Subject: Delivery hexacopter for specimen runs

Hello,

We run the courier service between the hospitals and laboratories of our region. Vans are too slow for urgent specimens. We want an electric six-rotor delivery drone with a cradle for one specimen box, which flies by itself between our landing stations. Our own workshop will build 40 a year.

The box is 215 mm wide, 224 mm deep and 201 mm high, and weighs 6.8 kg full. A lift raises it through a 400 mm square opening in the landing platform, up to 15 mm off to either side and up to 2 mm low. The drone must take it and let it go without help, and must not drop it if the power fails. The platform is 600 mm square and carries a printed marker. The station is 2.6 m across inside and 800 mm high.

Without the box but with batteries, it should weigh 15.1 kg and hover for one hour on 1,200 W. Our chargers serve 44.4 V systems. The frame must bear 2.5 g with a full box. If one motor stops, there must be enough lift left to come down with the box. It will fly in rain.

Ground staff must be able to change the batteries without tools, and to stop the rotors from outside their reach. Two people carry the drone through 900 mm doors, with nothing taken off.

This is a middle-priced machine: we will pay for reliability, but not for show. We have milling, turning, welding and sheet-metal work in house. Our regular suppliers cover castings, mouldings, printed parts, rubber, springs, composite stock, electronics and drives.

Regards,
Head of flight operations

---

**What six rotors must lift**

At the brief's limits the drone takes off at 15.1 + 6.8 = 21.9 kg, or 215 N, so each rotor hovers at 36 N. At 2.5 g each arm carries 90 N, and each of four supports under the box 6.8 x 9.81 x 2.5 / 4 = 42 N. If one motor stops, the opposite rotor can give little without tipping the craft, so four rotors must carry everything: 54 N each.

The station's 2.6 m limits the rotors. I put them on a 1,600 mm circle with 762 mm (30 inch) propellers. Neighbours clear each other by about 35 mm, and the tips span 2.35 m. Hover power goes inversely with diameter, so 28 inch blades would cost 7% more. With 32 inch blades the span grows to about 2.5 m, which leaves the landing some 45 mm each side.

At 15.1 kg the ideal hover power is 6 x 24.7^1.5 / √(2 x 1.2 x 0.456) = 700 W. The 1,200 W therefore asks for 59% from battery to air. Two 22.2 V, 30 Ah packs in series hold 1,332 Wh at the chargers' 44.4 V. They weigh 5.1 kg, a third of the allowance. The motors are bought direct-drive outrunners of 1.8 N m rated and 3.4 N m peak. I expect about 73 N from each at full power.

**A stiff middle and arms that fold**

The arms meet in a hub of two 2 mm plates, 42 mm apart. Per millimetre of width that gives 2 x 2 x 22² = 1,936 mm³ of stiffness, where one 4 mm plate of the same mass gives 5. An arm's 90 N acts 630 mm from the middle of its root's screws, so the plates carry 57 N m / 44 mm = 1.3 kN, or 320 N on each of four M4 screws. The plates are 6061-T6. Carbon plate would be lighter, but our own mills cut the aluminium, and it sits on aluminium roots without a corrosion problem. The plug wall takes the pull on the battery plugs, so it is 6061 too. The other walls close the hub, the front one also carries the light nose, and they are phenolic laminate.

The arms are stock carbon tube, 30 x 27 mm. At the socket's mouth the stress is 90 x 547 x 15 / 13,674 = 54 MPa, against about 600. The tip rises 5 mm. Aluminium tube would be as stiff but adds half a kilogram over six arms. Bonded aluminium liners keep the clamps from crushing the tube, and they are anodised because bare aluminium corrodes on carbon.

The doors call for folding. Sideways doesn't work: the hinges are 202 mm apart and the arms 600 mm long, so they would lie across each other. They fold down. The hinge pin lies 17 mm below the arm's axis, so thrust presses the socket's butt face against the root. The lock screw only keeps the joint shut when there is no thrust. Disc springs press two friction linings with about 1.27 kN, which gives 1,270 x 0.3 x 7.5 mm x 2 = 5.7 N m. The arm's own weight asks about 4.3, so an unlocked arm stays where it is put.

**Holding a box that comes from below**

Squeezing the box by its sides would need 167 / (2 x 0.3) = 280 N per side at 2.5 g, and the box's walls would have to bear that. I carry it on toes instead. Two claws, front and rear, each have two uprights with a toe under the box. A ramp on each toe lifts a box that arrives up to 3 mm low.

One worm motor works both claws through a crank with 2.5 mm eccentrics and 32 mm levers. Half a turn swings the claws about 9°, and the toe tips then clear the box by 14 mm. When they are shut, both links stand on dead centre, so no load on the claws can turn the crank. A full box sliding off at a friction of 0.6 puts 20 N on each claw. That makes 20 x 244 / 32 = 153 N in each link and 2 x 153 x 2.5 mm = 0.8 N m at the crank. Lifting a low box up the 10° ramps takes 29 N on each claw, or 1.1 N m. The motor is rated at 1.5 and limited to 2.

Two fingers on ball rails only centre the box. They stand 18 mm clear of it on each side. The servo's rated 1.1 N m on a 20 mm lever gives about 50 N at the worst angle, against 40 N of friction under the box. Pushed near its lid, 184 mm up, a box that sticks would tip: 40 N x 184 mm = 7.4 N m against 67 N x 84 mm = 5.6, as the toes end 84 mm from the middle. So the fingers' faces reach down to 110 mm above its base. A box that starts to lean turns its top away from them, and their lower ends then push it with only 40 x 110 = 4.4 N m. The links pull 125 mm higher, which at 40 N puts 5.0 N m on a carriage that is rated at 7.3. A box that sticks fast 15 mm off has its middle 99 mm from the far toes' ends, so it tips only at 67 x 99 / 110 = 60 N, which the servo's peak can reach. That puts 7.5 N m on the carriage, slightly more than its rating.

The cradle hangs on two 14 mm carbon rails between the legs. Packs, gripper and box come to 14.3 kg, or 88 N at each rail end at 2.5 g. That bends the rail to 88 x 63 / 115 = 48 MPa where the hangers' dowels pierce it. The packs lie between box and hub, which leaves the hub's top to the antennas. They slide in level from the rear, under two straps, behind a gate with one thumb screw.

**Forty sets a year**

No mould pays at this number. Shapes with compound angles, such as feet, leg clamps and toes, are sintered in PA12, which needs no supports. The printed blocks that hold the claw drive's bushes are reamed. Arm roots, sockets and motor pods are milled 6061; the first two have 4.5 mm inside corners for long cutters. The battery tray is folded sheet.

**Power, leads and rain**

The distribution board has a fuse for each arm and a solid-state power switch for all drives. On the ground that switch conducts only while a loop through a button on the hood and the radio receiver's stop output is closed. Either one stops the rotors without the autopilot. In flight a latching relay bridges the loop, so a lost link doesn't cut the motors. A second output of the receiver, which only a received stop command closes, resets the relay directly, so that a hung autopilot can't keep the rotors turning. Each arm's leads lie in waves inside the tube, which gives the slack for folding. Leads between hub and hatch cover share one connector, so the avionics lift off as a unit.

The hood's skirt laps over the hatch cover outside a gasket, the louvres have visors, and the hub's floor has drains. A camera on the front base tube reads the platform's marker.

**Building it**

The base is bonded on a flat table, then come legs, clamps and cradle. The lower plate with its roots and board goes onto the leg sockets, then walls and upper plate. The finished arms are pinned in, and the hatch cover and hood close the top. The motors run bare before the propellers go on.

**Check against the brief**

- Mass, 15.1 kg: missed. My sum of the pieces is 17.1 kg; the aluminium hub and the gripper are part of the price. I know no cheap way to lose 2 kg; can you accept it?
- One hour on 1,200 W: missed. At 17.1 kg the same 59% gives 1.44 kW and about 55 minutes, with the packs run empty. It must land with charge left, and with a fifth kept back it flies 44 minutes. The full hour would then take twice the packs, 5 kg more, so I advise against it; is the shorter flight enough?
- 44.4 V: met in the drone, with both packs in series. To charge them at 44.4 V, a lead with two of the hub's sockets joins them the same way, and each drone comes with one. Two packs in series needn't fill alike, so the charger must watch every cell and stop at the first full one; can the chargers read the packs' data leads?
- Payload, 6.8 kg: lift is sufficient on paper. At 23.9 kg a rotor hovers at 39 N of an expected 73; to be tested.
- 2.5 g: to be tested. The real mass raises the arm load to 98 N and the tube to 59 MPa, which is harmless, but hub and nylon fittings need a load test.
- One motor out: 4 x 73 = 292 N against 234 N of weight. The motors then run above their rated torque, so it is for landing only. That thrust, and control in that state, are to be tested.
- Box: there is room for one that comes 18 mm off to the side and 3 mm low. At a friction of 0.6 it slides before it tips, with 4.4 N m against 5.6; centring is to be tested. A box that sticks fast can load a carriage to 7.5 N m against a rated 7.3, so before release the servo's push must be limited to 7.3 / 0.125 = 58 N, or a stronger carriage fitted; the model has neither yet. Held without power, met.
- Platform: pads 446 mm apart inside, round a 400 mm opening, and 526 mm over the feet, on 600 mm. So it fits if it lands straight and within 23 mm of the middle. How closely it lands on the marker is to be tested. Are the box's 15 mm counted from the drone? If from the platform, only 3 mm are left for a landing off to the side, or 16 mm if the fingers first open fully, to 31 mm clear of the box.
- Flight by itself: autopilot, satellite antenna and camera are in the model, their software isn't; a whole trip between two stations is to be tested.
- Station: 2.35 m across of 2.6, and about 700 mm high of 800 at the outer blade tips, met.
- Doors: about 800 mm of 900 with arms and blades folded, met, but only while carried or on a stand. The folded arms reach some 100 mm below the feet; standing, they fold only 55°. Two carriers have no hand free for the arms, so a stand waits on each side of the doors. Our workshop welds the two, 150 mm high, each with two beams 40 mm wide that run fore and aft under the feet, inside the folded arms.
- Batteries without tools: one thumb screw, two straps and two plugs, all worked by hand, met.
- Rotor stop by radio: provided, but to be tested, also with the autopilot hung and the relay still set after landing.
- Rain and cooling: to be tested.
- Cost: not costed. Suppliers' prices and our workshop's hours must be added up before release.

Two more weak spots. I estimate the arms' first modes at 20 to 23 Hz and the rotors' hover speed at about 33 Hz, so run-up passes through them. The autopilot must be set to cross that band quickly, and the arms' shaking measured there; if it is too strong, the rotors need finer balancing, as stiffer tubes would bring the modes nearer to the hover speed. And the two claw switches, if swapped, would report open claws as shut and could drop a box. So the open switch has a two-pole plug, the box sensor a three-pole and the shut switch a four-pole one. Their leads could still be soldered to the wrong switch, so the claws must be worked once after wiring.

The stands and the charging lead are not drawn in the model below. The open tests, the carriages' overload, the costing and your answers on mass, flight time, chargers and the box's 15 mm hold up its release.

design.py (build123d, millimetres) builds the pieces and their assembly, and ends with product, the parts list, where each made piece names the folder of its shop programs. Part 1 of 5:

FILE: design.py
import math
from functools import cache

from build123d import *


# Fasteners
CLEAR = {3: 3.4, 4: 4.5, 5: 5.5}  # ISO 273 medium
CAP_HEAD = {3: (5.5, 3, 2.5), 4: (7, 4, 3)}  # ISO 4762: across, high, key
BUTTON_HEAD = {3: (5.7, 1.65, 2), 4: (7.6, 2.2, 2.5)}  # ISO 7380
LOCKNUT = {3: (5.5, 2.4, 4), 4: (7, 3.2, 5), 5: (8, 4.7, 6.2)}  # ISO 10511: flats, hexagon, height
PAN_HEAD = {2.2: (4.2, 1.8), 2.9: (5.5, 2.4)}
PILOT = {2.2: 1.7, 2.9: 2.3}
WASHER = {3: (3.2, 7, 0.5), 4: (4.3, 9, 0.8), 5: (5.3, 10, 1)}  # ISO 7089: bore, across, thick
SHOULDER = {4: (6, 3, 7, 2.2, 1.5, 7, 3), 5: (6, 4, 8, 3, 2, 9, 4), 6: (16, 5, 9.5, 3.86, 2.4, 10, 4.5)}  # shoulder, thread, its length, neck, its length, head, its height
DOWEL_D, DOWEL_SLIP, DOWEL_HOLE, DOWEL_L, DOWEL_SHORT = 3, 3.02, 3.1, 20, 8  # ISO 2338: its holes where it is pressed, slid and bonded in; its lengths
M3_BORE = 6.2  # counterbore
INSERT_L, PILLAR_THREAD, END_CHAMFER, LEAD_IN = 6, 10, 0.5, 0.8
STANDOFF_THREAD = {8: 4, 12: 6, 25: 8}  # length: thread from each end
MILL_R = 4.5  # inside corners of the deep aluminium fittings

# Hub
HUB_Z, PLATE_T, HUB_GAP = 535, 2, 42
HUB_FLOOR = HUB_Z + PLATE_T
HUB_TOP = HUB_FLOOR + HUB_GAP + PLATE_T
HUB_APOTHEM, LOBE_R, LOBE_W = 148, 187, 46
WALL_R, WALL_T, WALL_L = 142, 2, 117
TAB_L, TAB_PITCH, TAB_SLOT, TAB_RELIEF_R = 16, 70, 17.6, 1.5
WALL_EYE_D, WALL_EYE_Z, DRAIN_R = 6, 10, 132
SPACER_D = 6
HOOD_POSTS = [(x, y) for x in (-40, 40) for y in (-100, 100)]
RIM_POSTS = [(x, y) for x in (-108, 108) for y in (-62, 62)]
HATCH, HATCH_R, HATCH_T = (144, 172), 12, 2
GASKET_W, GASKET_T, GROOVE_W, GROOVE_DEPTH = 3, 1.5, 4, 1
HATCH_TOP = HUB_TOP + HATCH_T
INLET, INLET_X, INLET_Y, FILTER = (30, 50), 24, -10, (40, 60, 0.4)  # the cooling air comes in under the board
DSUB_AT, DSUB_PITCH, DSUB_FLANGE, DSUB_SHELL, DSUB_WINDOW = (60, 50), 47, (53, 12.5, 1), (38.4, 7.9, 6), (55, 11)  # D-sub, shell size B
DSUB_BACK, DSUB_HOOD, DSUB_EAR_T, JACK_FLATS, JACK_THREAD = (40, 14, 16), (40, 15, 14), 4, 5, 5
DSUB_POSTS = [(DSUB_AT[0], DSUB_AT[1] + end * DSUB_PITCH / 2) for end in (1, -1)]
HARNESS_HOLES = [(64, -122), (-64, -122)]
EYE_D, ACCESS_D, GROMMET_WALL = 12, 8, 2

# Arm hinge
ARMS, RISE, FOLD = 6, 5, 85
HINGE_R, HINGE_Z, HINGE_DROP = 202, HUB_FLOOR + 1, 17
ROOT_L, ROOT_W = 52, 38
ROOT_SCREWS = [(x, y) for x in (-42, -21) for y in (-13, 13)]
ROOT_DOWELS = [(-31.5, y) for y in (-13, 13)]
ROOT_CHORD, ROOT_RIB, ROOT_WINDOW_X, ROOT_WINDOW_L = 6, 3, -31, 34
EAR_R, LUG_W = 11, 18
LINING_T, LINING_BORE, FORK_PLAY = 1, 6.2, 0.4
THRUST_T, THRUST_KEY_L, THRUST_CHAMFER = 2, 3, 0.3
FORK_W, FORK_Y = LUG_W + 2 * LINING_T + THRUST_T + FORK_PLAY, (THRUST_T + FORK_PLAY) / 2
FOLD_STOP, STOP_W, EAR_ROOM = EAR_R + 0.5, 4, 17
NOSE_T, LOCK_X = 10, 10.5
LOCK_HEAD_D, LOCK_HEAD_H, LOCK_GAP, LOCK_D, LOCK_PITCH, LOCK_NECK_D = 20, 5, 1, 8, 1, 6.5
LOCK_CLEAR, LOCK_TURNS = 4, 12  # turns that free the arm, and that take the screw out
CONE_D, CONE_L, CONE_ANGLE, CONE_GAP, CONE_OFFSET, CONE_PILOT = 6.8, 4, 60, 0.5, 0.3, (3, 6.5)
BRAKE_L, BRAKE_DROP, BRAKE_TIP = 10, 4, (2, 1)  # M4 set screw with a nylon tip
DISC_D, DISC_BORE, DISC_T, DISC_FREE, DISC_PRESS = 12.5, 6.2, 0.7, 0.3, 0.22  # DIN 2093 A 12.5
DISC_NEST, DISC_SERIES, DISC_CONE = 2, 5, DISC_FREE - DISC_PRESS  # five nested pairs, face to face
DISC_PITCH = DISC_NEST * DISC_T + DISC_CONE
PIN_D, PIN_THREAD_L, PIN_HEAD, PIN_HEAD_H, PIN_PLAY = 5.96, 9, (15, 10), 4, 0.04
PIN_SEAT = LUG_W / 2 + LINING_T + THRUST_T + THRUST_KEY_L
PIN_L = PIN_SEAT + ROOT_W / 2 + DISC_SERIES * DISC_PITCH  # its shoulder sets how far the discs are pressed
RELIEF_D, RELIEF_L = 3.8, 1.5
BUSH_D, BUSH_L, BUSH_FLANGE_T = 8, 6, 1
CABLE_WAY = 21
SLACK_X, SLACK_PITCH, SLACK_BENDS, SLACK_Z = 85, 35, 13, (-6, 8)  # the leads lie in waves inside the arm tube
HEAD_L, HEAD_TOP, COLLAR_D, SOCKET_L = 16, 19, 37, 57
HEAD_DROP, KEEL_DROP, KEEL_HALF = HINGE_DROP + EAR_R, 24, 7
PINCH_X, PINCH_DROP, PINCH_SEAT = (36, 49), 20, 5
SLIT_W, SLIT_SAW_D, SLIT_X, SLIT_DROP = 1.5, 50, 37, 38.5
SPOT_D, SPOT_DEPTH = 6.5, 0.5

# Arm and motor pod
ARM_L, TUBE_D, TUBE_WALL, TUBE_PLAY = 604, 30, 1.5, 0.1
TUBE_START, TUBE_SHORT, CROSS_IN = 17, 49, 10
LINER_D, LINER_BORE, LINER_L, LINER_WIDE, LINER_STEP = 26.8, 20, 32, 24, 16
LINER_FLANGE_D, LINER_FLANGE_T = 29.8, 1
TUBE_L = ARM_L - TUBE_START - TUBE_SHORT - 2 * LINER_FLANGE_T
POD_D, POD_LOW, POD_TOP, POD_DECK, POD_WALL, POD_CHEEK = 80, -12, 7, 2, 1.6, 6
POD_NECK_X, POD_NECK_W, POD_CHANNEL_W = -47, 47, 26
SLEEVE_END, SLEEVE_D, SLEEVE_HALF, SLEEVE_LIP, SPLIT = -88, 34, 23.5, 4, 0.5
SLEEVE_SCREWS = [(x, y) for x in (-78, -60) for y in (-19.5, 19.5)]
SLEEVE_SEAT = 5
COVER_T, COVER_SCREW_R, COVER_BOSS_R = 1, 35.5, 4.5
POD_VENT_R, POD_VENT_D, POD_EYE_D = 23, 12, 18
ESC, ESC_AT = (48, 30, 9), (3, -8)
MOTOR_PLUG, MOTOR_PLUG_X, MOTOR_PIN_PITCH, MOTOR_PLUG_SLOT = (21, 14, 8), -3, 6, (24, 10)  # MR60

# Motor and propeller
MOTOR_D, MOTOR_FOOT_D, MOTOR_BASE_D, MOTOR_BASE_H = 92, 78, 66, 7
BELL_LOW, BELL_TOP, MOTOR_SEAT = 8, 30, 33
MOTOR_PCD, PROP_PCD, PROP_PILOT = 40, 20, 10
STATOR_D, STATOR_Z, STACK, SLOTS, POLES = 81, 17, 10, 36, 42
MOTOR_SHAFT_D, BEARING_D, BEARING_W, STEM_D, STEM_H = 12, 24, 6, 30, 25  # 6901 bearings
INNER_RING_D, END_PLAY = 15, 0.1  # the bell's shoulder and its end screw bear on the inner rings only
END_SCREW_D, END_SCREW_L, END_SCREW_HEAD_H, END_SCREW_KEY, END_THREAD_L = 6, 8, 1.5, 3, 10
PROP_D, PIVOT_R, PIVOT_D, PIVOT_HOLE = 762, 29, 6.02, 6.1
YOKE_W, YOKE_FLOOR, YOKE_PLATE_T = 26, 11, 4
NUT_SLOT, NUT_SEAT = (13, 8.2), 6.4
YOKE_BOSS_L, YOKE_BOSS_R, YOKE_ARM_W, YOKE_WELL_D, YOKE_WELL_Z = 33, 4, 24, 14, 5
SHANK_W, SHANK_L, SHANK_T, WASHER_T, WASHER_BORE = 24, 19, 7.6, 1, 6.3
BLADE_PLAY, PIVOT_THREAD_HOLE = 0.2, 5.1
WAVE_D, WAVE_BORE, WAVE_T, WAVE_H, WAVE_SEAT_D = 18.6, 15.3, 0.25, 1, 19  # wave washer for a 626 bearing, 1.9 high when free
YOKE_TOP = YOKE_FLOOR + SHANK_T + 2 * WASHER_T + BLADE_PLAY
PIVOT_STEP = YOKE_TOP + YOKE_PLATE_T - SHOULDER[6][0]
BLADE_L = PROP_D / 2 - PIVOT_R
BLADE_ROWS = [  # at even steps from shank to tip: chord, thickness, pitch angle, sweep back
    (23, 7, 0, 0), (34, 6.8, 11, 2), (50, 6.2, 16, 4), (57, 5.5, 16, 6), (58, 5, 14.5, 6.5), (56, 4.6, 13, 6.5), (53, 4.2, 12, 6.5), (49, 3.8, 11, 6),
    (45, 3.5, 10, 5.5), (41, 3.2, 9, 5), (36, 2.9, 8.5, 5), (32, 2.6, 8, 5), (27, 2.2, 7.5, 5), (21, 1.8, 7, 5.5), (10, 1.2, 7, 8)]
ROTOR_POSES = [(57, 8, -7), (0, 0, 0), (0, 0, 0), (94, -14, 14), (126, -12, 13), (62, 8, -9)]  # hub from x, each blade from straight

# Hood, cap and nose
HOOD_BASE, HOOD_ROOF, HOOD_H, SHELL = (154, 184), (132, 162), 35, 1.6
BAY_X, BAY_Y, BAY_H, BAY_W, BAY_L = -80, -25, 32, 28, 90
ARMING_X, ARMING_Z, PORT_X, PORT_Z, PORT = -81, 18, -56, 14, (14, 8)
PORT_Y, MEMBRANE = -82, (20, 14, 0.4)
PLINTH_H, SKIRT, SKIRT_PLAY = 5, 1.5, 0.3
LOUVRE, LOUVRE_PITCH, LOUVRE_Z, LOUVRE_TILT, VISOR = (36, 3), 39, (11, 18, 25), 20, (5, 1.2)
CAP_ROWS = [(31, 0), (26, 11), (19, 21), (10, 31), (5, 42), (1, 54)]
CAP_ROOM = [(29, 0), (24, 10), (17, 20), (8, 29.5), (3, 40)]
CAP_SCREW_R, GNSS_D, GNSS_H = 24, 36, 12
ROD_X, ROD_D, ROD_L = 56, 8, 56
SMA_D, SMA_FLAT, SMA_PITCH, SMA_L, SMA_NUT = 6.35, 5.9, 0.706, 8, (7.9, 1.8)  # SMA bulkhead, 1/4-36 UNS
NOSE_PLAN = [(52, 0), (66, -23), (54, -33)]
NOSE_FACE = [(68, 0), (68, 22), (40, 62), (30, 65)]
NOSE_PANEL, NOSE_RELIEF, BROW_T, BROW_OUT, BROW_LOW = [(50, 0), (41, 33)], 1.5, 2.5, 3.5, 56
NOSE_BACK, NOSE_SCREW_X = HUB_APOTHEM + 0.5, 40
SENSOR, SENSOR_Z, SENSOR_WINDOW, SENSOR_BRIDGE = (56, 16, 11), 54, (24, 8, 1.5), 4
TRAY_POSTS = [(x, y) for x in (-44, 44) for y in (-16, 16)]
PILOT_TRAY, PILOT_RISE, AUTOPILOT = (96, 46, 3), 8, (76, 44, 17)
COMPUTER, MODEM, RECEIVER, RADIO = (72, 44, 18), (56, 34, 11), (34, 22, 10), (14, 50, 26)
MODEM_AT, RECEIVER_AT, RADIO_AT, STOP_PLUG, STOP_PLUG_AT = (-18, 48), (30, 66), (BAY_X - 2, BAY_Y + 14), (8, 16, 6), (-64, -8)
COMPUTER_Y, COMPUTER_RISE, COMPUTER_FLANGE, COMPUTER_PITCH = -56, 12, (88, 2), (80, 32)
COMPUTER_POSTS = [(x * COMPUTER_PITCH[0] / 2, COMPUTER_Y + y * COMPUTER_PITCH[1] / 2) for x in (1, -1) for y in (1, -1)]
SINK, SINK_BASE, SINK_FINS, SINK_FIN_T = (60, 40, 9.5), 2, 11, 1
FAN_S, FAN_T, FAN_PITCH, FAN_HOLE, FAN_BORE, FAN_HUB, FAN_BLADES, FAN_STRUT = 40, 10, 32, 3.5, 37.4, 21, 7, (3.8, 2)  # 40 mm axial fan
FAN_SCREWS = [(x * FAN_PITCH / 2, COMPUTER_Y + y * FAN_PITCH / 2) for x in (1, -1) for y in (1, -1)]
FAN_EYE, FAN_EYE_D = (-50, COMPUTER_Y), 8
AERIAL, AERIAL_Z, MOUNT, MOUNT_LOW, MOUNT_POST = (50, 15, 0.5), 18, (54, 2, 27), 9, (7, 12)  # the modem's antennas
MOUNTS_AT = [(-60, 51, 90), (-18, 72, 0), (61, -50, -90)]  # x, y and turn of each mount's face
REGULATOR, REGULATOR_X, REGULATOR_Y = (46, 22, 12), (-56, -24, 0, 24, 56), -90
ISOLATOR, ISOLATOR_X, ISOLATOR_Y = (14, 24, 6), 51, 104
PDB, PDB_Y, PDB_T, PDB_RISE = (100, 150), 9, 2, 8
PDB_POSTS = [(-44, -52), (44, -52), (-20, 78), (20, 78)]
ARM_PLUG, ARM_PLUG_X, ARM_PLUG_Y, ARM_PINS = (32, 16, 8.5), 54, (-36, -15, 6), (40, 7.2, 2.7)  # XT60; pins from the middle, pitch, hole
PACK_PLUG, PACK_PLUG_IN, PACK_PLUG_OUT, PACK_PLUG_X, PACK_PLUG_Z, PACK_PIN_PITCH = (36, 18), 22, 34, 28, 28, 16
PLUG_FLANGE, PLUG_SCREW_PITCH, PLUG_PLAY = (50, 4), 43, 0.4
PACK_PINS, POWER_HOLE = [(-6.5, 74), (6.5, 74)], 5.5  # plus and minus, side by side
POWER_SWITCH, POWER_SWITCH_Y, POWER_SWITCH_PINS = (50, 28, 12), 27, (24, 16)
OUTLETS, SENSE_PLUG, LATCH_PLUG = [(12 * k, -60) for k in range(-2, 3)], (39, 33), (-38, 80)

# Legs and base
LEG_R, LEG_SPLAY, LEG_D, LEG_WALL = 156, 18, 25, 1
LEG_START, LEG_L, LEG_BOLT_IN = 8, 520, 18
LEG_FLANGE, LEG_FLANGE_T, LEG_BLOCK_W, LEG_BLOCK_L, LEG_BOSS_D, LEG_BOSS_L = (-26, 30), 6, 32, 17, 31, 38
LEG_SCREWS = [(x, y) for x in (-21, 25) for y in (-10, 10)]
LEG_SEAT, LEG_SPOT_D, LEG_EYE_D = 14.5, 9, 20
CRUSH_D, CRUSH_BORE, CRUSH_HOLE = 6, 4.2, 6.1
BASE_Z, BASE_D, THIN_WALL = 22, 12, 1
BASE_HALF = (LEG_R + (HUB_Z - BASE_Z) * math.tan(math.radians(LEG_SPLAY))) / math.sqrt(2)
BASE_L = 432
PAD_OUT, HEEL_D, HEEL_H, PAD_D, PAD_T = 14, 42, 25, 38, 2
FOOT_SOCKET_D, FOOT_SOCKET_L, FOOT_ARM_D, FOOT_ARM_L, WEB_T = 32, 52, 19, 42, 5
FOOT_SLEEVE_D, FOOT_SLEEVE_L, HEEL_RIBS, HEEL_RIB_D = 16, 62, 6, 2.6
TIE_BAND, LEG_BANDS_DOWN, BASE_BAND_X, CAMERA_CABLE_D = 16, (62, 245), -113, 4
GLUE = 0.2  # play of a bonded seat

# Cradle
RAIL_X, RAIL_Z, RAIL_D, RAIL_L, RAIL_BOLT_Y = 106, 394, 14, 310, 143
CLAMP_D, CLAMP_H, CLAMP_W, CLAMP_BOLT_OUT, CLAMP_EAR_W, CLAMP_SLIT = 34, 30, 24, 20, 14, 2
CLAMP_XY = (LEG_R + (HUB_Z - RAIL_Z) * math.tan(math.radians(LEG_SPLAY))) / math.sqrt(2)
HANGER_Y, HANGER_T, HANGER_X, HANGER_W, BEAM_LOW, BEAM_TOP = 80, 10, 62, 20, 396, 423
HANGER_EYE_R, HANGER_BOLT_X, HANGER_EAR_H = 12, 118, 14
HANGER_POCKETS, HANGER_LEG_POCKETS, HANGER_WEB = [(-70, 42), (0, 66), (70, 42)], [(305, 26), (341, 22), (378, 28)], 4
HANGER_FOOT_W, HANGER_FOOT_H, HANGER_FOOT_BOLT = 11, 7, (16, -11)
TIE_Z, TIE_D = (324, 358), 6
TIE_L = 2 * HANGER_Y - HANGER_T
TRAY_W, TRAY_H, TRAY_T, TRAY_R, TRAY_WALL_L, TRAY_L = 161, 110, 1.6, 1.6, 204, 228
PACK_STOP_L, PACK_STOP_T, PACK_STOP_H, PACK_STOP_SILL = 150, 6.5, 14, 3
PACK_STOP_BLOCKS = [(-65, 20), (0, 50), (65, 20)]
GATE_T, GATE_PEG, GATE_PEG_HOLE, GATE_LEDGE, THUMB_SCREW = 10, (5, 3), 5.3, 2.5, (16, 3.5, 10, 46)  # the screw's head, its height, length and grooves
TRAY_SCREWS = [(x, y) for x in (-41, 41) for y in (-HANGER_Y, HANGER_Y)]
TRAY_WINDOWS, TRAY_WINDOW_H, TRAY_WINDOW_Z = [(-79, 30), (0, 52), (79, 30)], 80, 57
DIVIDER_T, DIVIDER_SCREW_Y = 7, 62
DIVIDER_WINDOWS, DIVIDER_WINDOW_H, DIVIDER_SILL = [(-81, 30), (0, 118), (81, 30)], 95, 9
DIVIDER_HEAD, DIVIDER_GROOVE = (18, 5), (3.5, 1, 33)
HARNESS_TIE_Z, HARNESS_D = 341, 2.5
PACK, PACK_R, PACK_X = (72, 212, 90), 3, 40
FOAM_T, FOAM_SQUEEZE = 5, 1  # the straps draw the packs into their foam
PACK_Z = BEAM_TOP + TRAY_T + FOAM_T - FOAM_SQUEEZE
STRAP_Y, STRAP_W, STRAP_T, STRAP_SLOT, BUCKLE_Z = 45, 20, 1, (24, 11), 472
HOLD_T, HOLD_LIP, HOLD_PLAY, HOLD_SAG, HOLD_RAMP = 5, (2, 3), 0.5, 2, (5, 3)  # the hold-down bars
STRAP_SLOT_Z = PACK_Z + PACK[2] - HOLD_SAG - BEAM_TOP

# Gripper
DECK_Z, DECK_W, DECK_L, DECK_T = 277, 204, 194, 3
DECK_TOP = DECK_Z + DECK_T
DECK_WINDOW, DECK_WINDOW_AT, DECK_EYE = (30, 40), [(-72, -43), (-72, 43), (72, 43)], (76, -50)
BLOCK_X, BLOCK_W, BLOCK_L, BLOCK_H, BLOCK_PITCH = 87.2, 14.4, 36, 21, 24
CLAW_Y, CLAW_Z, CLAW_OPEN = 106, 268, 180
BAR_L, BAR_T, BAR_LOW, BAR_TOP, BAR_IN = 172, 12, -12, 10, 5
BAR_POCKET, BAR_POCKET_X, BAR_WEB, BAR_THREAD = (56, 16), 35, 2, 12.2
LEVER_W, LEVER_L, LEVER_SCREW_DOWN, LEVER_SCREW_HOLE = 8, 32, 16, 9
LEVER_Z = CLAW_Z - LEVER_L
UPRIGHT_X, UPRIGHT_OUT, UPRIGHT_LOW, UPRIGHT_L = 72, 18, 22, 235
UPRIGHT_BOLTS, UPRIGHT_SEAT, TOE_PIN_Z, TOP_PIN_Z = (261, 273), 7.5, 38, 251
FITTING_D, FITTING_W, FITTING_LOW, FITTING_BLOCK_LOW, WINDOW_W = 21, 28, 197, 249, 10
UPPER_WINDOW, LOWER_WINDOW = (207, 247), (47, 92)
COLLAR_GROOVE = (1.2, 0.7)
TOE_LOW, TOE_TOP, TOE_REACH, TOE_W, TOE_FLARE, TOE_WEB_TOP = 16, 102, 37, 26, 22, 44
TOE_RAMP = (17, 3)  # 10 degrees
BOX, BOX_Z, BOX_R, BOX_WALL, LID_H = (215, 224, 201), 24, 8, 12, 12
BOX_TOP = BOX_Z + BOX[2]
BOX_DIMPLE, BOX_DIMPLE_X, BOX_DIMPLE_Z = (10, 5), 80, 123
KEEL_W, KEEL_L, KEEL_T, KEEL_Z, KEEL_CAP = 40, 190, 3, BOX_TOP + 1.5, (19, 8)
KEEL_SCREWS, KEEL_PEGS, KEEL_PEG_D = [(x, y) for x in (-10, 10) for y in (-85, 70)], [(0, -85), (0, 85)], 4.3
KEEL_GAP, KEEL_SILL, KEEL_SLOT, KEEL_EYE_Y, KEEL_EYE_D = 62, 24, (3, 15), -40, 7
WORM_X, WORM_Y, WORM_Z = -23, 70, 246
THROW, JOURNAL_D, JOURNAL_L, CRANK_SPAN, CRANK_PLAY, SHAFT_PLAY = 2.5, 9.96, 5.6, 30, 0.1, 0.1
CLAW_BUSH, CRANK_BUSH, CRANK_BUSH_D = (6, 10, 12), (10, 9, 15), 12  # bore, length, flange
ROD_BEARING, ROD_RING_D, ROD_SHOULDER_D, ROD_LIP_D, CRANK_CHAMFER = (17, 26, 5), 19.9, 19.5, 24.5, 0.4  # 6803
ECCENTRIC_D, ROD_SEAT_D = ROD_BEARING[0] + 0.01, ROD_BEARING[1] - 0.02  # m5 and N7
CAM_R, LOBE_TIP, LOBE_NOSE, CAM_W = 13.5, 16.5, 5, 7.5
CHEEK_T, CHEEK_R, CHEEK_PITCH, CHEEK_RISE, CHEEK_BOSS_R, SPIGOT_D, SPIGOT_L = 8, 11, 36, 24, 7, 9, 3
SPIGOT_SEAT_D, SPIGOT_SLOT_L, CHEEK_SCREW_HOLE = SPIGOT_D + 0.2, 10, 3.6  # the screws' holes are ISO 273 coarse
WORM_BOX, WORM_END, WORM_CAN_D, WORM_CAN_L, WORM_SHAFT_D, WORM_OUT, WORM_FLAT = (46, 32, 25), 14.5, 24.4, 31, 6, 14, 5.5
WORM_HOLES, WORM_THREAD = [(x, y) for x in (-25, 8) for y in (-9, 9)], 5
WORM_SCREW_HOLE, WORM_SCREW_SUNK = 3.6, 2
LINK_W, LINK_T, LINK_HOLE = 9, 5.8, 4.1
ROD_IN, ROD_W, ROD_END_D, ROD_EYE = 8.5, 11, 31, 5.05  # the claw links
SWITCH_L, SWITCH_H, SWITCH_T, SWITCH_BELOW, SWITCH_PITCH, SWITCH_HOLE = 19.8, 10.2, 6.4, 2.9, 9.5, 2.35  # subminiature microswitch
SWITCH_PX, SWITCH_PD, SWITCH_X = -2.5, 2, -7
SWITCH_HINGE, SWITCH_REACH, SWITCH_WIDE, SWITCH_ROLLER, SWITCH_RISE = (-8.6, 7.6), 16, 3.6, 4.8, 3.4
SWITCH_LIFT, SWITCH_PUSH, SWITCH_TRAVEL = 12.5, 8.8, 10.5  # degrees of its lever: free, as the cam presses it, and at most
SWITCH_TX, SWITCH_TERM_W, SWITCH_TERM_L, SWITCH_TERM_T, SWITCH_EYE = [-8, 0.8, 8], 3.2, 6.4, 0.5, 1.6
BOX_SENSOR, BOX_SENSOR_Y, BOX_SENSOR_UP = (20, 12, 5), -15, 9
SERVO, SERVO_AXIS, SERVO_UP, SERVO_EARS, SERVO_EAR_T, SPLINE_D, SPLINE_TOP = (40.4, 20, 36.7), 10.1, 10, 54.5, 2.5, 5.9, 15.4
SERVO_MID = SERVO_AXIS - SERVO[0] / 2
SERVO_HOLES = [(SERVO_MID + x, y) for x in (-24.75, 24.75) for y in (-5, 5)]
HORN_R, HORN_T, HORN_ANGLE, HORN_RANGE, FINGER_LINK_L = 20, 8, 65, (-40, 56), 50
GUIDE_L, GUIDE_X, GUIDE_PITCH, GUIDE_H, CARRIAGE_H, CARRIAGE_HOLES = 70, 67, 20, 6.5, 10, (10, 15)  # size 9 ball rail
SLIDE_T, SLIDE_W, SLIDE_PIN_IN, SLIDE_OUT = 5, 40, 20, 50
SLIDE_Z = DECK_Z - CARRIAGE_H
SLIDE_X = SLIDE_PIN_IN + HORN_R * math.cos(math.radians(HORN_ANGLE)) + math.sqrt(FINGER_LINK_L**2 - (HORN_R * math.sin(math.radians(HORN_ANGLE))) ** 2)
FINGER_BOLTS = [(x, y) for x in (32, 42) for y in (-14, 14)]
FINGER_IN, FINGER_T, FINGER_L, FINGER_FLAT, FINGER_W, FINGER_TIP_W = 51, 16, 180, 133, 50, 28  # the flat ends 110 above the box's base, so that a box that sticks slides before it tips
FINGER_ROOT, FINGER_FLANGE_T, FINGER_CROWN, FINGER_SEAT = 26, 9.5, 16, 6.3
DRIVER, DRIVER_AT, DRIVER_PITCH, DRIVER_RISE = (30, 52, 1.6), (40, -56), 43, 6
DRIVER_CASE, DRIVER_EARS, DRIVER_NOTCH = (35, 57, 24), [(-10, -32), (-10, 32)], (12, 7)
DRIVER_PLUGS = {"power": (9, -14), "motor": (9, 10), "control": (-11, 0), "shut": (-10, -14), "open": (-2.5, -14), "box": (-9, 14)}

# Landing camera
CAMERA_W, CAMERA_L, CAMERA_Y, CAMERA_LOW, CAMERA_TOP, CAMERA_SPLIT = 72, 58, -9, -9, 8, 0.4
CAMERA_POSTS = [(x, CAMERA_Y + y) for x in (-29, 29) for y in (-23, 23)]
CAMERA_BOLTS = [(x, y) for x in (-20, 20) for y in (-9.5, 9.5)]
LENS_Y, LENS_D, CAMERA_RISE, LID_RISE, LID_T, MODULE_T = -22, 14, 25, 6.5, 3, 1.6
GUARD, GUARD_Z, GUARD_SCREW_X, GUARD_BOSS = (64, 10, 2), 4, 24, (13, 3)

UP, DOWN, RIGHT, LEFT, BACK, FRONT = (0, 0, 1), (0, 0, -1), (1, 0, 0), (-1, 0, 0), (0, 1, 0), (0, -1, 0)
STAND, HANG = (Align.CENTER, Align.CENTER, Align.MIN), (Align.CENTER, Align.CENTER, Align.MAX)
SIDES = (1, -1)


def swung(x, y, angle):
    """A point turned about the origin."""
    c, s = math.cos(math.radians(angle)), math.sin(math.radians(angle))
    return x * c - y * s, x * s + y * c


def tangent(x, y, radius, side):
    """Where a line from the point touches the circle about the origin."""
    return swung(radius, 0, math.degrees(math.atan2(y, x) + side * math.acos(radius / math.hypot(x, y))))


def corners(sketch, *points):
    """The vertices of a sketch that lie nearest to the points."""
    return [sketch.vertices().sort_by_distance((*p, 0))[0] for p in points]


def both_sides(half):
    """The right half of an outline with its mirror image."""
    return [*half, *((-x, y) for x, y in reversed(half))]


def facing(origin, z, x=None):
    """The place whose z axis points along z."""
    return Plane(origin=origin, z_dir=z, x_dir=x).location


# ---------------------------------------------------------------- hub
LEG_HOLES = [swung(LEG_R + x, y, 45 + 90 * k) for k in range(4) for x, y in LEG_SCREWS]
ACCESS_HOLES = [at for at in LEG_HOLES if math.hypot(*at) < LEG_R]


def hub_outline(ears):
    with BuildSketch() as plan:
        RegularPolygon(HUB_APOTHEM, ARMS, major_radius=False)
        with PolarLocations(0, ARMS):
            Rectangle(LOBE_R, LOBE_W, align=(Align.MIN, Align.CENTER))
        if ears:
            for x, y in ((x, y) for x in SIDES for y in SIDES):  # an ear beside each slanted lobe carries a leg
                reach, half = LEG_R + LEG_FLANGE[1] + 2, LEG_BLOCK_W / 2 + 2
                points = [(0, 0), swung(0, -half, 45), swung(reach, -half, 45), swung(LOBE_R, -LOBE_W / 2, 60)]
                Polygon(*[(x * u, y * v) for u, v in points][::x * y], align=None)
        fillet(plan.vertices(), 6)
        for k in range(ARMS):
            with Locations(Rot(0, 0, 60 * k)):
                with Locations(*[(HINGE_R + x, y) for x, y in ROOT_SCREWS]):
                    Circle(CLEAR[4] / 2, mode=Mode.SUBTRACT)
        with Locations(*HOOD_POSTS, *RIM_POSTS):
            Circle(CLEAR[3] / 2, mode=Mode.SUBTRACT)
    return plan.sketch


def hub_plate(ears):
    """Its top face looks into the hub, and there the slots for the walls' tabs have a lead-in."""
    with BuildPart() as plate:
        extrude(hub_outline(ears), amount=PLATE_T)
        with BuildSketch():
            with PolarLocations(0, ARMS):
                with Locations((-TAB_PITCH / 2, WALL_R), (TAB_PITCH / 2, WALL_R)):
                    SlotOverall(TAB_SLOT, WALL_T + 0.2)
        extrude(amount=PLATE_T, mode=Mode.SUBTRACT)
        chamfer(plate.edges(Select.LAST).group_by(Axis.Z)[-1], END_CHAMFER)
    return plate.part


@cache
def make_lower_plate():
    with BuildPart() as plate:
        add(hub_plate(ears=True))
        with BuildSketch():
            with Locations(*LEG_HOLES):
                Circle(CLEAR[4] / 2)
            with Locations(*[swung(HINGE_R + x, y, 60 * k) for k in range(ARMS) for x, y in ROOT_DOWELS]):
                Circle(DOWEL_SLIP / 2)
            with Locations(*PDB_POSTS, *DSUB_POSTS):
                Circle(CLEAR[3] / 2)
            with Locations(*[(side * INLET_X, INLET_Y) for side in SIDES]):
                RectangleRounded(*INLET, 8)
            with Locations(*HARNESS_HOLES):
                Circle(EYE_D / 2)
            with PolarLocations(DRAIN_R, ARMS, 30):
                Circle(CLEAR[3] / 2)  # drains
        extrude(amount=PLATE_T, mode=Mode.SUBTRACT)
    return plate.part


@cache
def make_upper_plate():
    with BuildPart() as plate:
        add(hub_plate(ears=False))
        with BuildSketch():
            RectangleRounded(*HATCH, HATCH_R)  # board, plugs and regulators are reached and changed through it
            with Locations(*ACCESS_HOLES):
                Circle(ACCESS_D / 2)  # over the leg sockets' inner screws
        extrude(amount=PLATE_T, mode=Mode.SUBTRACT)
    return plate.part


def cover_outline(grow=0):
    post_x, post_y = HOOD_POSTS[-1]
    tab, half_w, half_l, bay = post_x + 6 + grow, HOOD_BASE[0] / 2 + grow, HOOD_BASE[1] / 2 + grow, BAY_L / 2 + grow
    with BuildSketch() as plan:
        RectangleRounded(2 * half_w, 2 * half_l, 10 + grow)
        RectangleRounded(2 * tab, 2 * (post_y + 6 + grow), 6 + grow)
        with Locations((BAY_X + 8, BAY_Y)):
            RectangleRounded(BAY_W + 16 + 2 * grow, 2 * bay, 3.5 + grow)
        fillet(corners(plan, *[(x * tab, y * half_l) for x in SIDES for y in SIDES], *[(-half_w, BAY_Y + y * bay) for y in SIDES]), 3.5 - grow)
    return plan.sketch


def round_hatch(width):
    """A band along the middle of the gasket's groove."""
    with BuildSketch() as band:
        for grow, mode in ((GROOVE_W + width, Mode.ADD), (GROOVE_W - width, Mode.SUBTRACT)):
            RectangleRounded(HATCH[0] + grow, HATCH[1] + grow, HATCH_R + grow / 2, mode=mode)
    return band.sketch


MOUNTS = [Location((x, y, 0), turn) for x, y, turn in MOUNTS_AT]
MOUNT_POSTS = [(side * (MOUNT[0] - MOUNT_POST[0]) / 2, MOUNT_POST[0] / 2) for side in SIDES]


@cache
def make_hatch_cover():
    """Carries the avionics and their fan; the hood's four screws hold it, and it lifts off over the hatch socket."""
    with BuildPart() as cover:
        with BuildSketch():
            add(cover_outline())
            with Locations(*HOOD_POSTS, *TRAY_POSTS, *COMPUTER_POSTS, *FAN_SCREWS, *[at * Pos(*post) for at in MOUNTS for post in MOUNT_POSTS]):
                Circle(CLEAR[3] / 2, mode=Mode.SUBTRACT)
            with Locations((0, COMPUTER_Y)):
                Circle(FAN_BORE / 2, mode=Mode.SUBTRACT)
            with Locations(FAN_EYE):
                Circle(FAN_EYE_D / 2, mode=Mode.SUBTRACT)
            with Locations(DSUB_AT):
                RectangleRounded(*DSUB_WINDOW, 3.5, rotation=90, mode=Mode.SUBTRACT)
        extrude(amount=HATCH_T)
        extrude(round_hatch(GROOVE_W), amount=GROOVE_DEPTH, mode=Mode.SUBTRACT)
    return cover.part


@cache
def make_hatch_gasket():
    """Drawn free; the upper plate squeezes it by a third."""
    with BuildPart() as gasket:
        extrude(round_hatch(GASKET_W), amount=-GASKET_T)
    return gasket.part


def wall_blank():
    with BuildSketch() as face:
        Rectangle(WALL_L, HUB_GAP - 0.2)
        with GridLocations(TAB_PITCH, 1, 2, 1):
            Rectangle(TAB_L, HUB_GAP + 2 * PLATE_T - 0.4)
        fillet(face.vertices().group_by(Axis.X)[0] + face.vertices().group_by(Axis.X)[-1], 1)
        chamfer(face.vertices().group_by(Axis.Y)[0] + face.vertices().group_by(Axis.Y)[-1], LEAD_IN)
        with GridLocations(TAB_PITCH, HUB_GAP - 0.2, 2, 2):
            with GridLocations(TAB_L + 2 * TAB_RELIEF_R, 1, 2, 1):
                Circle(TAB_RELIEF_R, mode=Mode.SUBTRACT)
    return face.sketch


@cache
def make_hub_wall():
    with BuildPart() as wall:
        extrude(wall_blank(), amount=WALL_T)
    return wall.part


@cache
def make_nose_wall():
    """The hub's front wall; the nose covers its holes."""
    with BuildPart() as wall:
        with BuildSketch():
            add(wall_blank())
            with Locations((0, WALL_EYE_Z)):
                Circle(WALL_EYE_D / 2, mode=Mode.SUBTRACT)
            with GridLocations(2 * NOSE_SCREW_X, 1, 2, 1):
                Circle(CLEAR[3] / 2, mode=Mode.SUBTRACT)
        extrude(amount=WALL_T)
    return wall.part


PLUG_SPOTS = [(side * PACK_PLUG_X, PACK_PLUG_Z - HUB_GAP / 2) for side in SIDES]


@cache
def make_plug_wall():
    """The hub's rear wall; it carries the two battery sockets."""
    with BuildPart() as wall:
        with BuildSketch():
            add(wall_blank())
            with Locations(*PLUG_SPOTS):
                RectangleRounded(PACK_PLUG[0] + PLUG_PLAY, PACK_PLUG[1] + PLUG_PLAY, 3, mode=Mode.SUBTRACT)
                with GridLocations(PLUG_SCREW_PITCH, 1, 2, 1):
                    Circle(CLEAR[3] / 2, mode=Mode.SUBTRACT)
        extrude(amount=WALL_T)
    return wall.part


def pillar(diameter, length, thread, depth):
    with BuildPart() as bar:
        Cylinder(diameter / 2, length, align=STAND)
        chamfer(bar.edges().filter_by(GeomType.CIRCLE), END_CHAMFER)
        with Locations(facing((0, 0, length), UP), facing((0, 0, 0), DOWN)):
            Hole(thread / 2, depth)
    return bar.part


@cache
def make_hub_spacer():
    return pillar(SPACER_D, HUB_GAP, 3, PILLAR_THREAD)


@cache
def make_hanger_tie():
    return pillar(TIE_D, TIE_L, 3, PILLAR_THREAD)


def hood_form(inset):
    """The hood's body with its radio bay, or the room inside it."""
    with BuildPart() as form:
        for (width, length), z in ((HOOD_BASE, 0), (HOOD_ROOF, HOOD_H - inset)):
            with BuildSketch(Plane.XY.offset(z)):
                RectangleRounded(width - 2 * inset, length - 2 * inset, 10 - inset)
        loft()
        fillet(form.edges().group_by(Axis.Z)[-1], 3.5 - inset)
        with BuildSketch():
            with Locations((BAY_X + 8, BAY_Y)):
                RectangleRounded(BAY_W + 16 - 2 * inset, BAY_L - 2 * inset, 3.5 - inset)
        extrude(amount=BAY_H - inset)
    return form.part


def sma_section(play):
    """The antenna's stud, whose flat keeps it from turning."""
    with BuildSketch() as section:
        Circle((SMA_D + play) / 2)
        with Locations((SMA_FLAT - SMA_D / 2 + play / 2, 0)):
            Rectangle(SMA_D, SMA_D, align=(Align.MIN, Align.CENTER), mode=Mode.SUBTRACT)
    return section.sketch

@cache
def make_hood():
    """Its plinth laps over the hatch cover's edge, so that rain runs off outside the gasket."""
    with BuildPart() as hood:
        add(hood_form(0))
        extrude(Plane.XY.offset(PLINTH_H) * cover_outline(SKIRT + SKIRT_PLAY), amount=SKIRT_PLAY - PLINTH_H - HATCH_T)
        extrude(cover_outline(SKIRT_PLAY), amount=-HATCH_T, mode=Mode.SUBTRACT)
        add(hood_form(SHELL), mode=Mode.SUBTRACT)
        with BuildPart():  # the port's duct, on whose end the membrane lies
            with Locations((PORT_X, PORT_Y, PORT_Z)):
                Box(MEMBRANE[0], 10, MEMBRANE[1], align=(Align.CENTER, Align.MAX, Align.CENTER))
            add(hood_form(SHELL / 2), mode=Mode.INTERSECT)
        with BuildSketch():
            with Locations(*HOOD_POSTS, *[swung(CAP_SCREW_R, 0, 90 + 120 * k) for k in range(3)]):
                Circle(CLEAR[3] / 2)
            with Locations((ROD_X, 0)):
                add(sma_section(0.2))
            Circle(5)  # for the lead of the satellite antenna, whose tape seals it
        extrude(amount=HOOD_H, mode=Mode.SUBTRACT)
        with Locations(facing((ARMING_X, BAY_Y - BAY_L / 2, ARMING_Z), FRONT)):
            Hole(6.15, 2 * SHELL)
        with BuildSketch(Plane.XZ.offset(HOOD_BASE[1] / 2)):
            with Locations((PORT_X, PORT_Z)):
                RectangleRounded(*PORT, 2)  # lets the barometer breathe
        extrude(amount=-14, mode=Mode.SUBTRACT)
        lean = (HOOD_BASE[1] - HOOD_ROOF[1]) / 2 / HOOD_H
        with Locations(*[Location((0, HOOD_BASE[1] / 2 - lean * z, z), (-LOUVRE_TILT, 0, 0)) for z in LOUVRE_Z]):  # the cooling air leaves at the rear, under visors that shed the rain
            with Locations((0, -1.5, LOUVRE[1] / 2)):
                Box(3 * LOUVRE_PITCH, *VISOR, align=(Align.CENTER, Align.MIN, Align.MIN))
            with GridLocations(LOUVRE_PITCH, 1, 3, 1):
                Box(LOUVRE[0], 4 * SHELL, LOUVRE[1], mode=Mode.SUBTRACT)
    return hood.part


@cache
def make_antenna_mount():
    """A panel on two posts, which holds a flat antenna clear of the cover; the antenna lies on y = 0."""
    with BuildPart() as mount:
        with BuildSketch(Plane.XZ) as panel:
            with Locations((0, MOUNT_LOW)):
                Rectangle(MOUNT[0], MOUNT[2] - MOUNT_LOW, align=(Align.CENTER, Align.MIN))
            fillet(panel.vertices().group_by(Axis.Y)[-1], 2)
        extrude(amount=-MOUNT[1])
        with Locations(*MOUNT_POSTS):
            Box(MOUNT_POST[0], *MOUNT_POST, align=STAND)
        with Locations(*[facing((*at, 0), DOWN) for at in MOUNT_POSTS]):
            Hole(PILOT[2.9] / 2, 10)
    return mount.part


def cap_form(rows):
    with BuildPart() as form:
        with BuildSketch(Plane.XZ):
            with BuildLine():
                Spline(*rows)
                Polyline(rows[-1], (0, rows[-1][1]), (0, 0), rows[0])
            make_face()
        revolve(axis=Axis.Z)
    return form.part


@cache
def make_antenna_cap():
    with BuildPart() as cap:
        add(cap_form(CAP_ROWS))
        add(cap_form(CAP_ROOM), mode=Mode.SUBTRACT)
        with PolarLocations(CAP_SCREW_R, 3, 90):
            with Locations((0.6, 0)):
                Cone(5.4, 2.6, 9.5, align=STAND)
            Cylinder(PILOT[2.9] / 2, 8.6, align=STAND, mode=Mode.SUBTRACT)
        with BuildSketch(Plane.XZ.offset(GNSS_D / 2)):
            with Locations((0, 7)):
                SlotOverall(13, 9)  # the status lamp shows here
        extrude(amount=20, mode=Mode.SUBTRACT)
    return cap.part


def nose_form(inset):
    with BuildPart() as form:
        with BuildSketch():
            Polygon(*both_sides([(x - 1.2 * inset, y + inset if y else inset) for x, y in NOSE_PLAN])[::-1], align=None)
        extrude(amount=NOSE_FACE[-1][1])
        with BuildSketch(Plane.XZ.offset(-10)):
            Polygon(*both_sides([(x - inset, z - inset if z else inset) for x, z in NOSE_FACE]), align=None)
        extrude(amount=50, mode=Mode.INTERSECT)
    return form.part


@cache
def make_nose():
    front, mid, gap = NOSE_PLAN[-1][1], PLATE_T + HUB_GAP / 2, NOSE_BACK - WALL_R - WALL_T / 2
    with BuildPart() as nose:
        add(nose_form(0))
        add(nose_form(SHELL), mode=Mode.SUBTRACT)
        with Locations((0, -SHELL / 2, HUB_TOP - HUB_Z - 1)):  # back wall above the hub
            Box(2 * NOSE_FACE[2][0] - 2, SHELL, NOSE_FACE[2][1] - HUB_GAP - 2 * PLATE_T + 1.2, align=STAND)
        with BuildSketch(Plane.XZ.offset(-front)):  # the face stands out round a sunken panel
            Polygon(*both_sides(NOSE_FACE), align=None)
            Rectangle(2 * NOSE_PLAN[-1][0], 4 * HUB_GAP, mode=Mode.INTERSECT)
            Polygon(*both_sides(NOSE_PANEL), align=None, mode=Mode.SUBTRACT)
        extrude(amount=NOSE_RELIEF)
        with BuildSketch(Plane.XZ.offset(-front)):  # the brow over the sensor
            Polygon(*both_sides(NOSE_FACE), align=None)
            Polygon(*both_sides([(x - BROW_T, z - BROW_T) for x, z in NOSE_FACE]), align=None, mode=Mode.SUBTRACT)
            Rectangle(4 * HUB_GAP, 2 * BROW_LOW, mode=Mode.SUBTRACT)
        extrude(amount=BROW_OUT)
        with Locations((0, front + 1, SENSOR_Z)):  # the range sensor's pocket
            Box(SENSOR[0] + 4.4, SENSOR[1] + 3, SENSOR[2] + 4.4, align=(Align.CENTER, Align.MIN, Align.CENTER))
        with Locations((0, front - NOSE_RELIEF, SENSOR_Z)):
            Box(SENSOR[0] + GLUE, SENSOR[1] + NOSE_RELIEF + 2, SENSOR[2] + GLUE, align=(Align.CENTER, Align.MIN, Align.CENTER), mode=Mode.SUBTRACT)
            Box(12, SENSOR[1] + NOSE_RELIEF + 5, 7, align=(Align.CENTER, Align.MIN, Align.CENTER), mode=Mode.SUBTRACT)
        with Locations(*[facing((side * NOSE_SCREW_X, gap, mid), BACK) for side in SIDES]):
            Cylinder(4, gap - front - 1, align=HANG)
            Hole(PILOT[2.9] / 2, 10)
    return nose.part


@cache
def make_autopilot_tray():
    with BuildPart() as tray:
        with BuildSketch():
            RectangleRounded(*PILOT_TRAY[:2], 5)
            with Locations(*TRAY_POSTS):
                Circle(CLEAR[3] / 2, mode=Mode.SUBTRACT)
            with GridLocations(32, 1, 2, 1):
                RectangleRounded(22, 24, 4, mode=Mode.SUBTRACT)
        extrude(amount=PILOT_TRAY[2])
    return tray.part


SWITCH_PINS = [(x * POWER_SWITCH_PINS[0] / 2, POWER_SWITCH_Y + y * POWER_SWITCH_PINS[1] / 2) for y in SIDES for x in SIDES]
ARM_OUTLETS = [(side, ARM_PLUG_Y[row]) for side, row in ((1, 1), (1, 2), (-1, 2), (-1, 1), (-1, 0), (1, 0))]  # each arm's edge of the board, and where on it


@cache
def make_distribution_board():
    """Small enough to lift straight out through the hatch."""
    with BuildPart() as board:
        with BuildSketch():
            with Locations((0, PDB_Y)):
                RectangleRounded(*PDB, 3)
            with Locations(*PDB_POSTS):
                Circle(1.6, mode=Mode.SUBTRACT)
            with Locations(*[(side * ARM_PINS[0], y) for side, y in ARM_OUTLETS]):
                with GridLocations(1, ARM_PINS[1], 1, 2):
                    Circle(ARM_PINS[2] / 2, mode=Mode.SUBTRACT)
            with Locations(*PACK_PINS, *SWITCH_PINS):
                Circle(POWER_HOLE / 2, mode=Mode.SUBTRACT)
        extrude(amount=PDB_T)
    return board.part


# ---------------------------------------------------------------- arm
ROOT_LOW = HUB_FLOOR - HINGE_Z
NOSE_LOW = HINGE_DROP + HEAD_TOP
ROOT_WAY_Z = ROOT_LOW + HUB_GAP / 2 - 1
NOSE_TOP = Rot(0, -RISE, 0) * Pos(LOCK_X, 0, NOSE_LOW + NOSE_T)
CONE_SLOPE = math.tan(math.radians(CONE_ANGLE / 2))
CONE_SEAT_R = CONE_D / 2 - CONE_GAP * CONE_SLOPE + CONE_OFFSET


@cache
def make_arm_root():
    """About its hinge pin; the butt face and the nose lie square to the arm."""
    top, mid = ROOT_LOW + HUB_GAP, ROOT_LOW + HUB_GAP / 2
    window_h = (HUB_GAP - 2 * ROOT_CHORD - ROOT_RIB) / 2
    spread = [swung(x, z, RISE) for x, z in ((0, NOSE_LOW), (HEAD_L + 2, NOSE_LOW), (HEAD_L + 2, NOSE_LOW + NOSE_T), (-2, NOSE_LOW + NOSE_T))]
    tooth = [swung(x, z, RISE - FOLD) for x, z in ((FOLD_STOP, -EAR_R), (FOLD_STOP, STOP_W - EAR_R), tangent(FOLD_STOP, STOP_W - EAR_R, EAR_R - 0.1, 1))]
    with BuildPart() as root:
        with BuildSketch(Plane.XZ) as side:
            Polygon((-ROOT_L, ROOT_LOW), (-FOLD_STOP, ROOT_LOW), *tooth, (0, 0), *spread, (-EAR_R - 1, top), (-ROOT_L, top), align=None)
            Circle(EAR_R)
            fillet(corners(side, (-FOLD_STOP, ROOT_LOW), (0, EAR_R), spread[0], (-EAR_R - 1, top)), MILL_R)
            fillet(corners(side, spread[2], (-ROOT_L, top), (-ROOT_L, ROOT_LOW)), 1)
            with Locations((ROOT_WINDOW_X, mid)):
                with GridLocations(1, window_h + ROOT_RIB, 1, 2):
                    RectangleRounded(ROOT_WINDOW_L, window_h, MILL_R, mode=Mode.SUBTRACT)
            Circle(3, mode=Mode.SUBTRACT)  # H7 for the hinge pin
        extrude(amount=ROOT_W / 2, both=True)
        with BuildSketch(Plane.XZ):  # the pin's head and the thrust plate's key slide in this ear and can't turn
            SlotOverall(PIN_HEAD[0] + PIN_PLAY, PIN_HEAD[1] + PIN_PLAY, rotation=90)
        extrude(amount=-ROOT_W, mode=Mode.SUBTRACT)
        chamfer(root.edges(Select.LAST).group_by(Axis.Y)[-1], END_CHAMFER)
        with BuildSketch(Plane.YZ.offset(-EAR_R - 1)):  # the fork; the pin draws the socket's lug against the other ear
            with Locations((FORK_Y, EAR_ROOM)):
                RectangleRounded(FORK_W, 40, MILL_R, align=(Align.CENTER, Align.MAX))
        extrude(amount=2 * EAR_R + 4, mode=Mode.SUBTRACT)
        with Locations(facing((0, 0, ROOT_WAY_Z), RIGHT)):
            Hole(CABLE_WAY / 2)
        with BuildSketch(Plane.XY.offset(ROOT_LOW)):
            with Locations((ROOT_WINDOW_X, 0)):
                RectangleRounded(ROOT_WINDOW_L - 6, 16, MILL_R)
        extrude(amount=HUB_GAP, mode=Mode.SUBTRACT)
        with Locations(*[facing((x, y, z), way) for x, y in ROOT_SCREWS for z, way in ((top, UP), (ROOT_LOW, DOWN))]):
            Hole(2, ROOT_CHORD + 2)
        with Locations(*[facing((x, y, ROOT_LOW), DOWN) for x, y in ROOT_DOWELS]):
            Cylinder(DOWEL_D / 2, ROOT_CHORD + 2, align=HANG, mode=Mode.SUBTRACT)
        with Locations(NOSE_TOP):
            Cylinder(LOCK_D / 2, NOSE_T + 1, align=HANG, mode=Mode.SUBTRACT)
        with Locations(NOSE_TOP * facing((0, -ROOT_W / 2, -BRAKE_DROP), FRONT)):
            CounterBoreHole(2, CLEAR[4] / 2, (ROOT_W - LOCK_D) / 2 - BRAKE_L, ROOT_W / 2)
    return root.part


@cache
def make_arm_socket():
    """About the arm's axis, from the butt face."""
    pin, flank = (0, -HINGE_DROP), tangent(KEEL_HALF, -KEEL_DROP, COLLAR_D / 2, 1)
    with BuildPart() as socket:
        with BuildSketch(Plane.XZ) as side:
            Polygon((0, -HEAD_DROP), (HEAD_L, -HEAD_DROP), (HEAD_L, HEAD_TOP), (MILL_R, HEAD_TOP), (0, HEAD_TOP - MILL_R), align=None)
            with Locations(pin):
                Circle(EAR_R)
            fillet(corners(side, (0, EAR_R - HINGE_DROP)), MILL_R)
        extrude(amount=ROOT_W / 2, both=True)
        for side in SIDES:  # room for the root's ears; its upright face is the stop of the folded arm
            with BuildSketch(Plane.XZ.offset(side * LUG_W / 2)):
                with Locations((FOLD_STOP, EAR_ROOM - HINGE_DROP)):
                    RectangleRounded(40, 40, MILL_R, align=(Align.MAX, Align.MAX))
            extrude(amount=side * ROOT_W, mode=Mode.SUBTRACT)
        with BuildSketch(Plane.YZ.offset(HEAD_L)):
            with BuildLine():
                ThreePointArc(flank, (0, COLLAR_D / 2), (-flank[0], flank[1]))
                Polyline((-flank[0], flank[1]), (-KEEL_HALF, -KEEL_DROP), (KEEL_HALF, -KEEL_DROP), flank)
            make_face()
        extrude(amount=SOCKET_L - HEAD_L)
        with Locations(facing((SOCKET_L, 0, 0), RIGHT)):
            CounterBoreHole(CABLE_WAY / 2, (TUBE_D + TUBE_PLAY) / 2, SOCKET_L - TUBE_START)
            Cone((TUBE_D + TUBE_PLAY) / 2, (TUBE_D + TUBE_PLAY) / 2 + 0.5, 0.5, align=HANG, mode=Mode.SUBTRACT)
        with Locations(facing((0, 0, -HINGE_DROP), BACK)):
            Hole(BUSH_D / 2)  # H7 for the bushes
        with Locations((LOCK_X + CONE_OFFSET, 0, HEAD_TOP)):  # set outward, so that the lock screw's point wedges the butt face shut
            CounterSinkHole(CONE_PILOT[0] / 2, CONE_SEAT_R, CONE_PILOT[1], CONE_ANGLE)
        with Locations(*[facing((TUBE_START + CROSS_IN, side * COLLAR_D / 2, 0), (0, side, 0)) for side in SIDES]):
            CounterBoreHole(CLEAR[3] / 2, SPOT_D / 2, SPOT_DEPTH, depth=COLLAR_D / 2)
        with Locations(*[facing((x, PINCH_SEAT, -PINCH_DROP), BACK) for x in PINCH_X]):
            Cylinder(M3_BORE / 2, COLLAR_D, align=STAND, mode=Mode.SUBTRACT)
            Hole(CLEAR[3] / 2, PINCH_SEAT)
            Hole(1.5, COLLAR_D)
        with BuildSketch(Plane.XZ):
            with Locations((SLIT_X + SOCKET_L / 2, -SLIT_DROP)):
                SlotCenterToCenter(SOCKET_L, SLIT_SAW_D)
        extrude(amount=SLIT_W / 2, both=True, mode=Mode.SUBTRACT)
    return socket.part


@cache
def make_hinge_pin():
    with BuildPart() as pin:
        Cylinder(PIN_D / 2, PIN_L, align=HANG)
        Cylinder(RELIEF_D / 2, PIN_L + RELIEF_L, align=HANG)
        with Locations((0, 0, -PIN_L - RELIEF_L)):
            Cylinder(2.5, PIN_THREAD_L - RELIEF_L, align=HANG)
        chamfer(pin.edges().filter_by(GeomType.CIRCLE).group_by(Axis.Z)[0], END_CHAMFER)
        with BuildSketch():
            SlotOverall(*PIN_HEAD)
        extrude(amount=PIN_HEAD_H)
    return pin.part


@cache
def make_thrust_plate():
    """From its friction face; it spreads the pull of the pin's head over the whole lining."""
    with BuildPart() as plate:
        Cylinder(EAR_R, THRUST_T, align=STAND)
        with BuildSketch(Plane.XY.offset(THRUST_T)):
            SlotOverall(*PIN_HEAD)
        extrude(amount=THRUST_KEY_L)
        chamfer(plate.edges().group_by(Axis.Z)[-1], THRUST_CHAMFER)
        Hole(3)  # H7 for the hinge pin
    return plate.part


LOCK_L = NOSE_T - CONE_GAP


@cache
def make_lock_screw():
    """From the top of the root's nose; its point bottoms while the knob is still clear."""
    with BuildPart() as screw:
        with Locations((0, 0, LOCK_GAP)):
            Cylinder(LOCK_HEAD_D / 2, LOCK_HEAD_H, align=STAND)  # knurled
            Cylinder(LOCK_NECK_D / 2, RELIEF_L, align=HANG)
        with Locations((0, 0, -LOCK_L)):
            Cylinder(LOCK_D / 2, LOCK_L + LOCK_GAP - RELIEF_L, align=STAND)
        rims = screw.edges().filter_by(GeomType.CIRCLE).group_by(Axis.Z)
        chamfer(rims[-1], END_CHAMFER)
        chamfer(screw.edges().group_by(Axis.Z)[0], (LOCK_D - CONE_D) / 2)
        with Locations((0, 0, -LOCK_L)):
            Cone(CONE_D / 2 - CONE_L * CONE_SLOPE, CONE_D / 2, CONE_L, align=HANG)
    return screw.part


def tube(diameter, wall, length, holes=()):
    """Along z; holes are (z, the way the drill comes from, diameter), right through."""
    with BuildPart() as pipe:
        with BuildSketch():
            Circle(diameter / 2)
            Circle(diameter / 2 - wall, mode=Mode.SUBTRACT)
        extrude(amount=length)
        for z, way, size in holes:
            with Locations(facing((0, 0, z), way)):
                Hole(size / 2)
    return pipe.part


# The frame's tubes are stock roll-wrapped carbon fibre under a 3K twill (70 GPa, 600 MPa); their supplier cuts them to length and drills the cross holes
ARM_TUBE = (TUBE_D, TUBE_WALL, TUBE_L, [(CROSS_IN - LINER_FLANGE_T, BACK, CLEAR[3]), (TUBE_L - CROSS_IN + LINER_FLANGE_T, RIGHT, CLEAR[3])])
CLAMP_DOWN = (HUB_Z - RAIL_Z) / math.cos(math.radians(LEG_SPLAY))
LEG_TUBE = (LEG_D, LEG_WALL, LEG_L, [*[(z, BACK, CRUSH_HOLE) for z in (LEG_BOLT_IN, LEG_L - LEG_BOLT_IN)], (LEG_START + LEG_L - CLAMP_DOWN, RIGHT, DOWEL_HOLE)])
BASE_TUBE = (BASE_D, THIN_WALL, BASE_L, [])
RAIL_TUBE = (RAIL_D, TUBE_WALL, RAIL_L, [(RAIL_L / 2 + side * y, RIGHT, d) for side in SIDES for y, d in ((RAIL_BOLT_Y, CLEAR[3]), (HANGER_Y, DOWEL_HOLE))])
UPRIGHT_TUBE = (BASE_D, THIN_WALL, UPRIGHT_L, [(TOE_PIN_Z - UPRIGHT_LOW, BACK, DOWEL_HOLE), (TOP_PIN_Z - UPRIGHT_LOW, RIGHT, DOWEL_HOLE)])


@cache
def make_arm_tube():
    return tube(*ARM_TUBE)


@cache
def make_tube_liner():
    """Its flange stops on the tube's end and leads the tube into its seat; the cross screws clock it before the glue sets."""
    with BuildPart() as liner:
        Cylinder(LINER_D / 2, LINER_L, align=STAND)
        Cylinder(LINER_FLANGE_D / 2, LINER_FLANGE_T, align=STAND)
        rims = liner.edges().filter_by(GeomType.CIRCLE).group_by(Axis.Z)
        chamfer(rims[0] + rims[-1], END_CHAMFER)
        with Locations((0, 0, LINER_L)):
            CounterBoreHole(LINER_BORE / 2, LINER_WIDE / 2, LINER_L - LINER_STEP)
        with Locations(facing((0, 0, CROSS_IN), BACK)):
            Hole(1.5)
    return liner.part


def sleeve_half():
    """One half of the pod's tube clamp, seen along the arm."""
    flank = tangent(SLEEVE_HALF, SLEEVE_LIP, SLEEVE_D / 2, 1)
    with BuildSketch() as half:
        with BuildLine():
            ThreePointArc(flank, (0, SLEEVE_D / 2), (-flank[0], flank[1]))
            Polyline((-flank[0], flank[1]), (-SLEEVE_HALF, SLEEVE_LIP), (-SLEEVE_HALF, SPLIT), (SLEEVE_HALF, SPLIT), (SLEEVE_HALF, SLEEVE_LIP), flank)
        make_face()
    return half.sketch


def pod_plan():
    with BuildSketch() as plan:
        Circle(POD_D / 2)
        Rectangle(-POD_NECK_X, POD_NECK_W, align=(Align.MAX, Align.CENTER))
        fillet(corners(plan, *[(-POD_D / 2 + 5, side * POD_NECK_W / 2) for side in SIDES]), 8)
    return plan.sketch
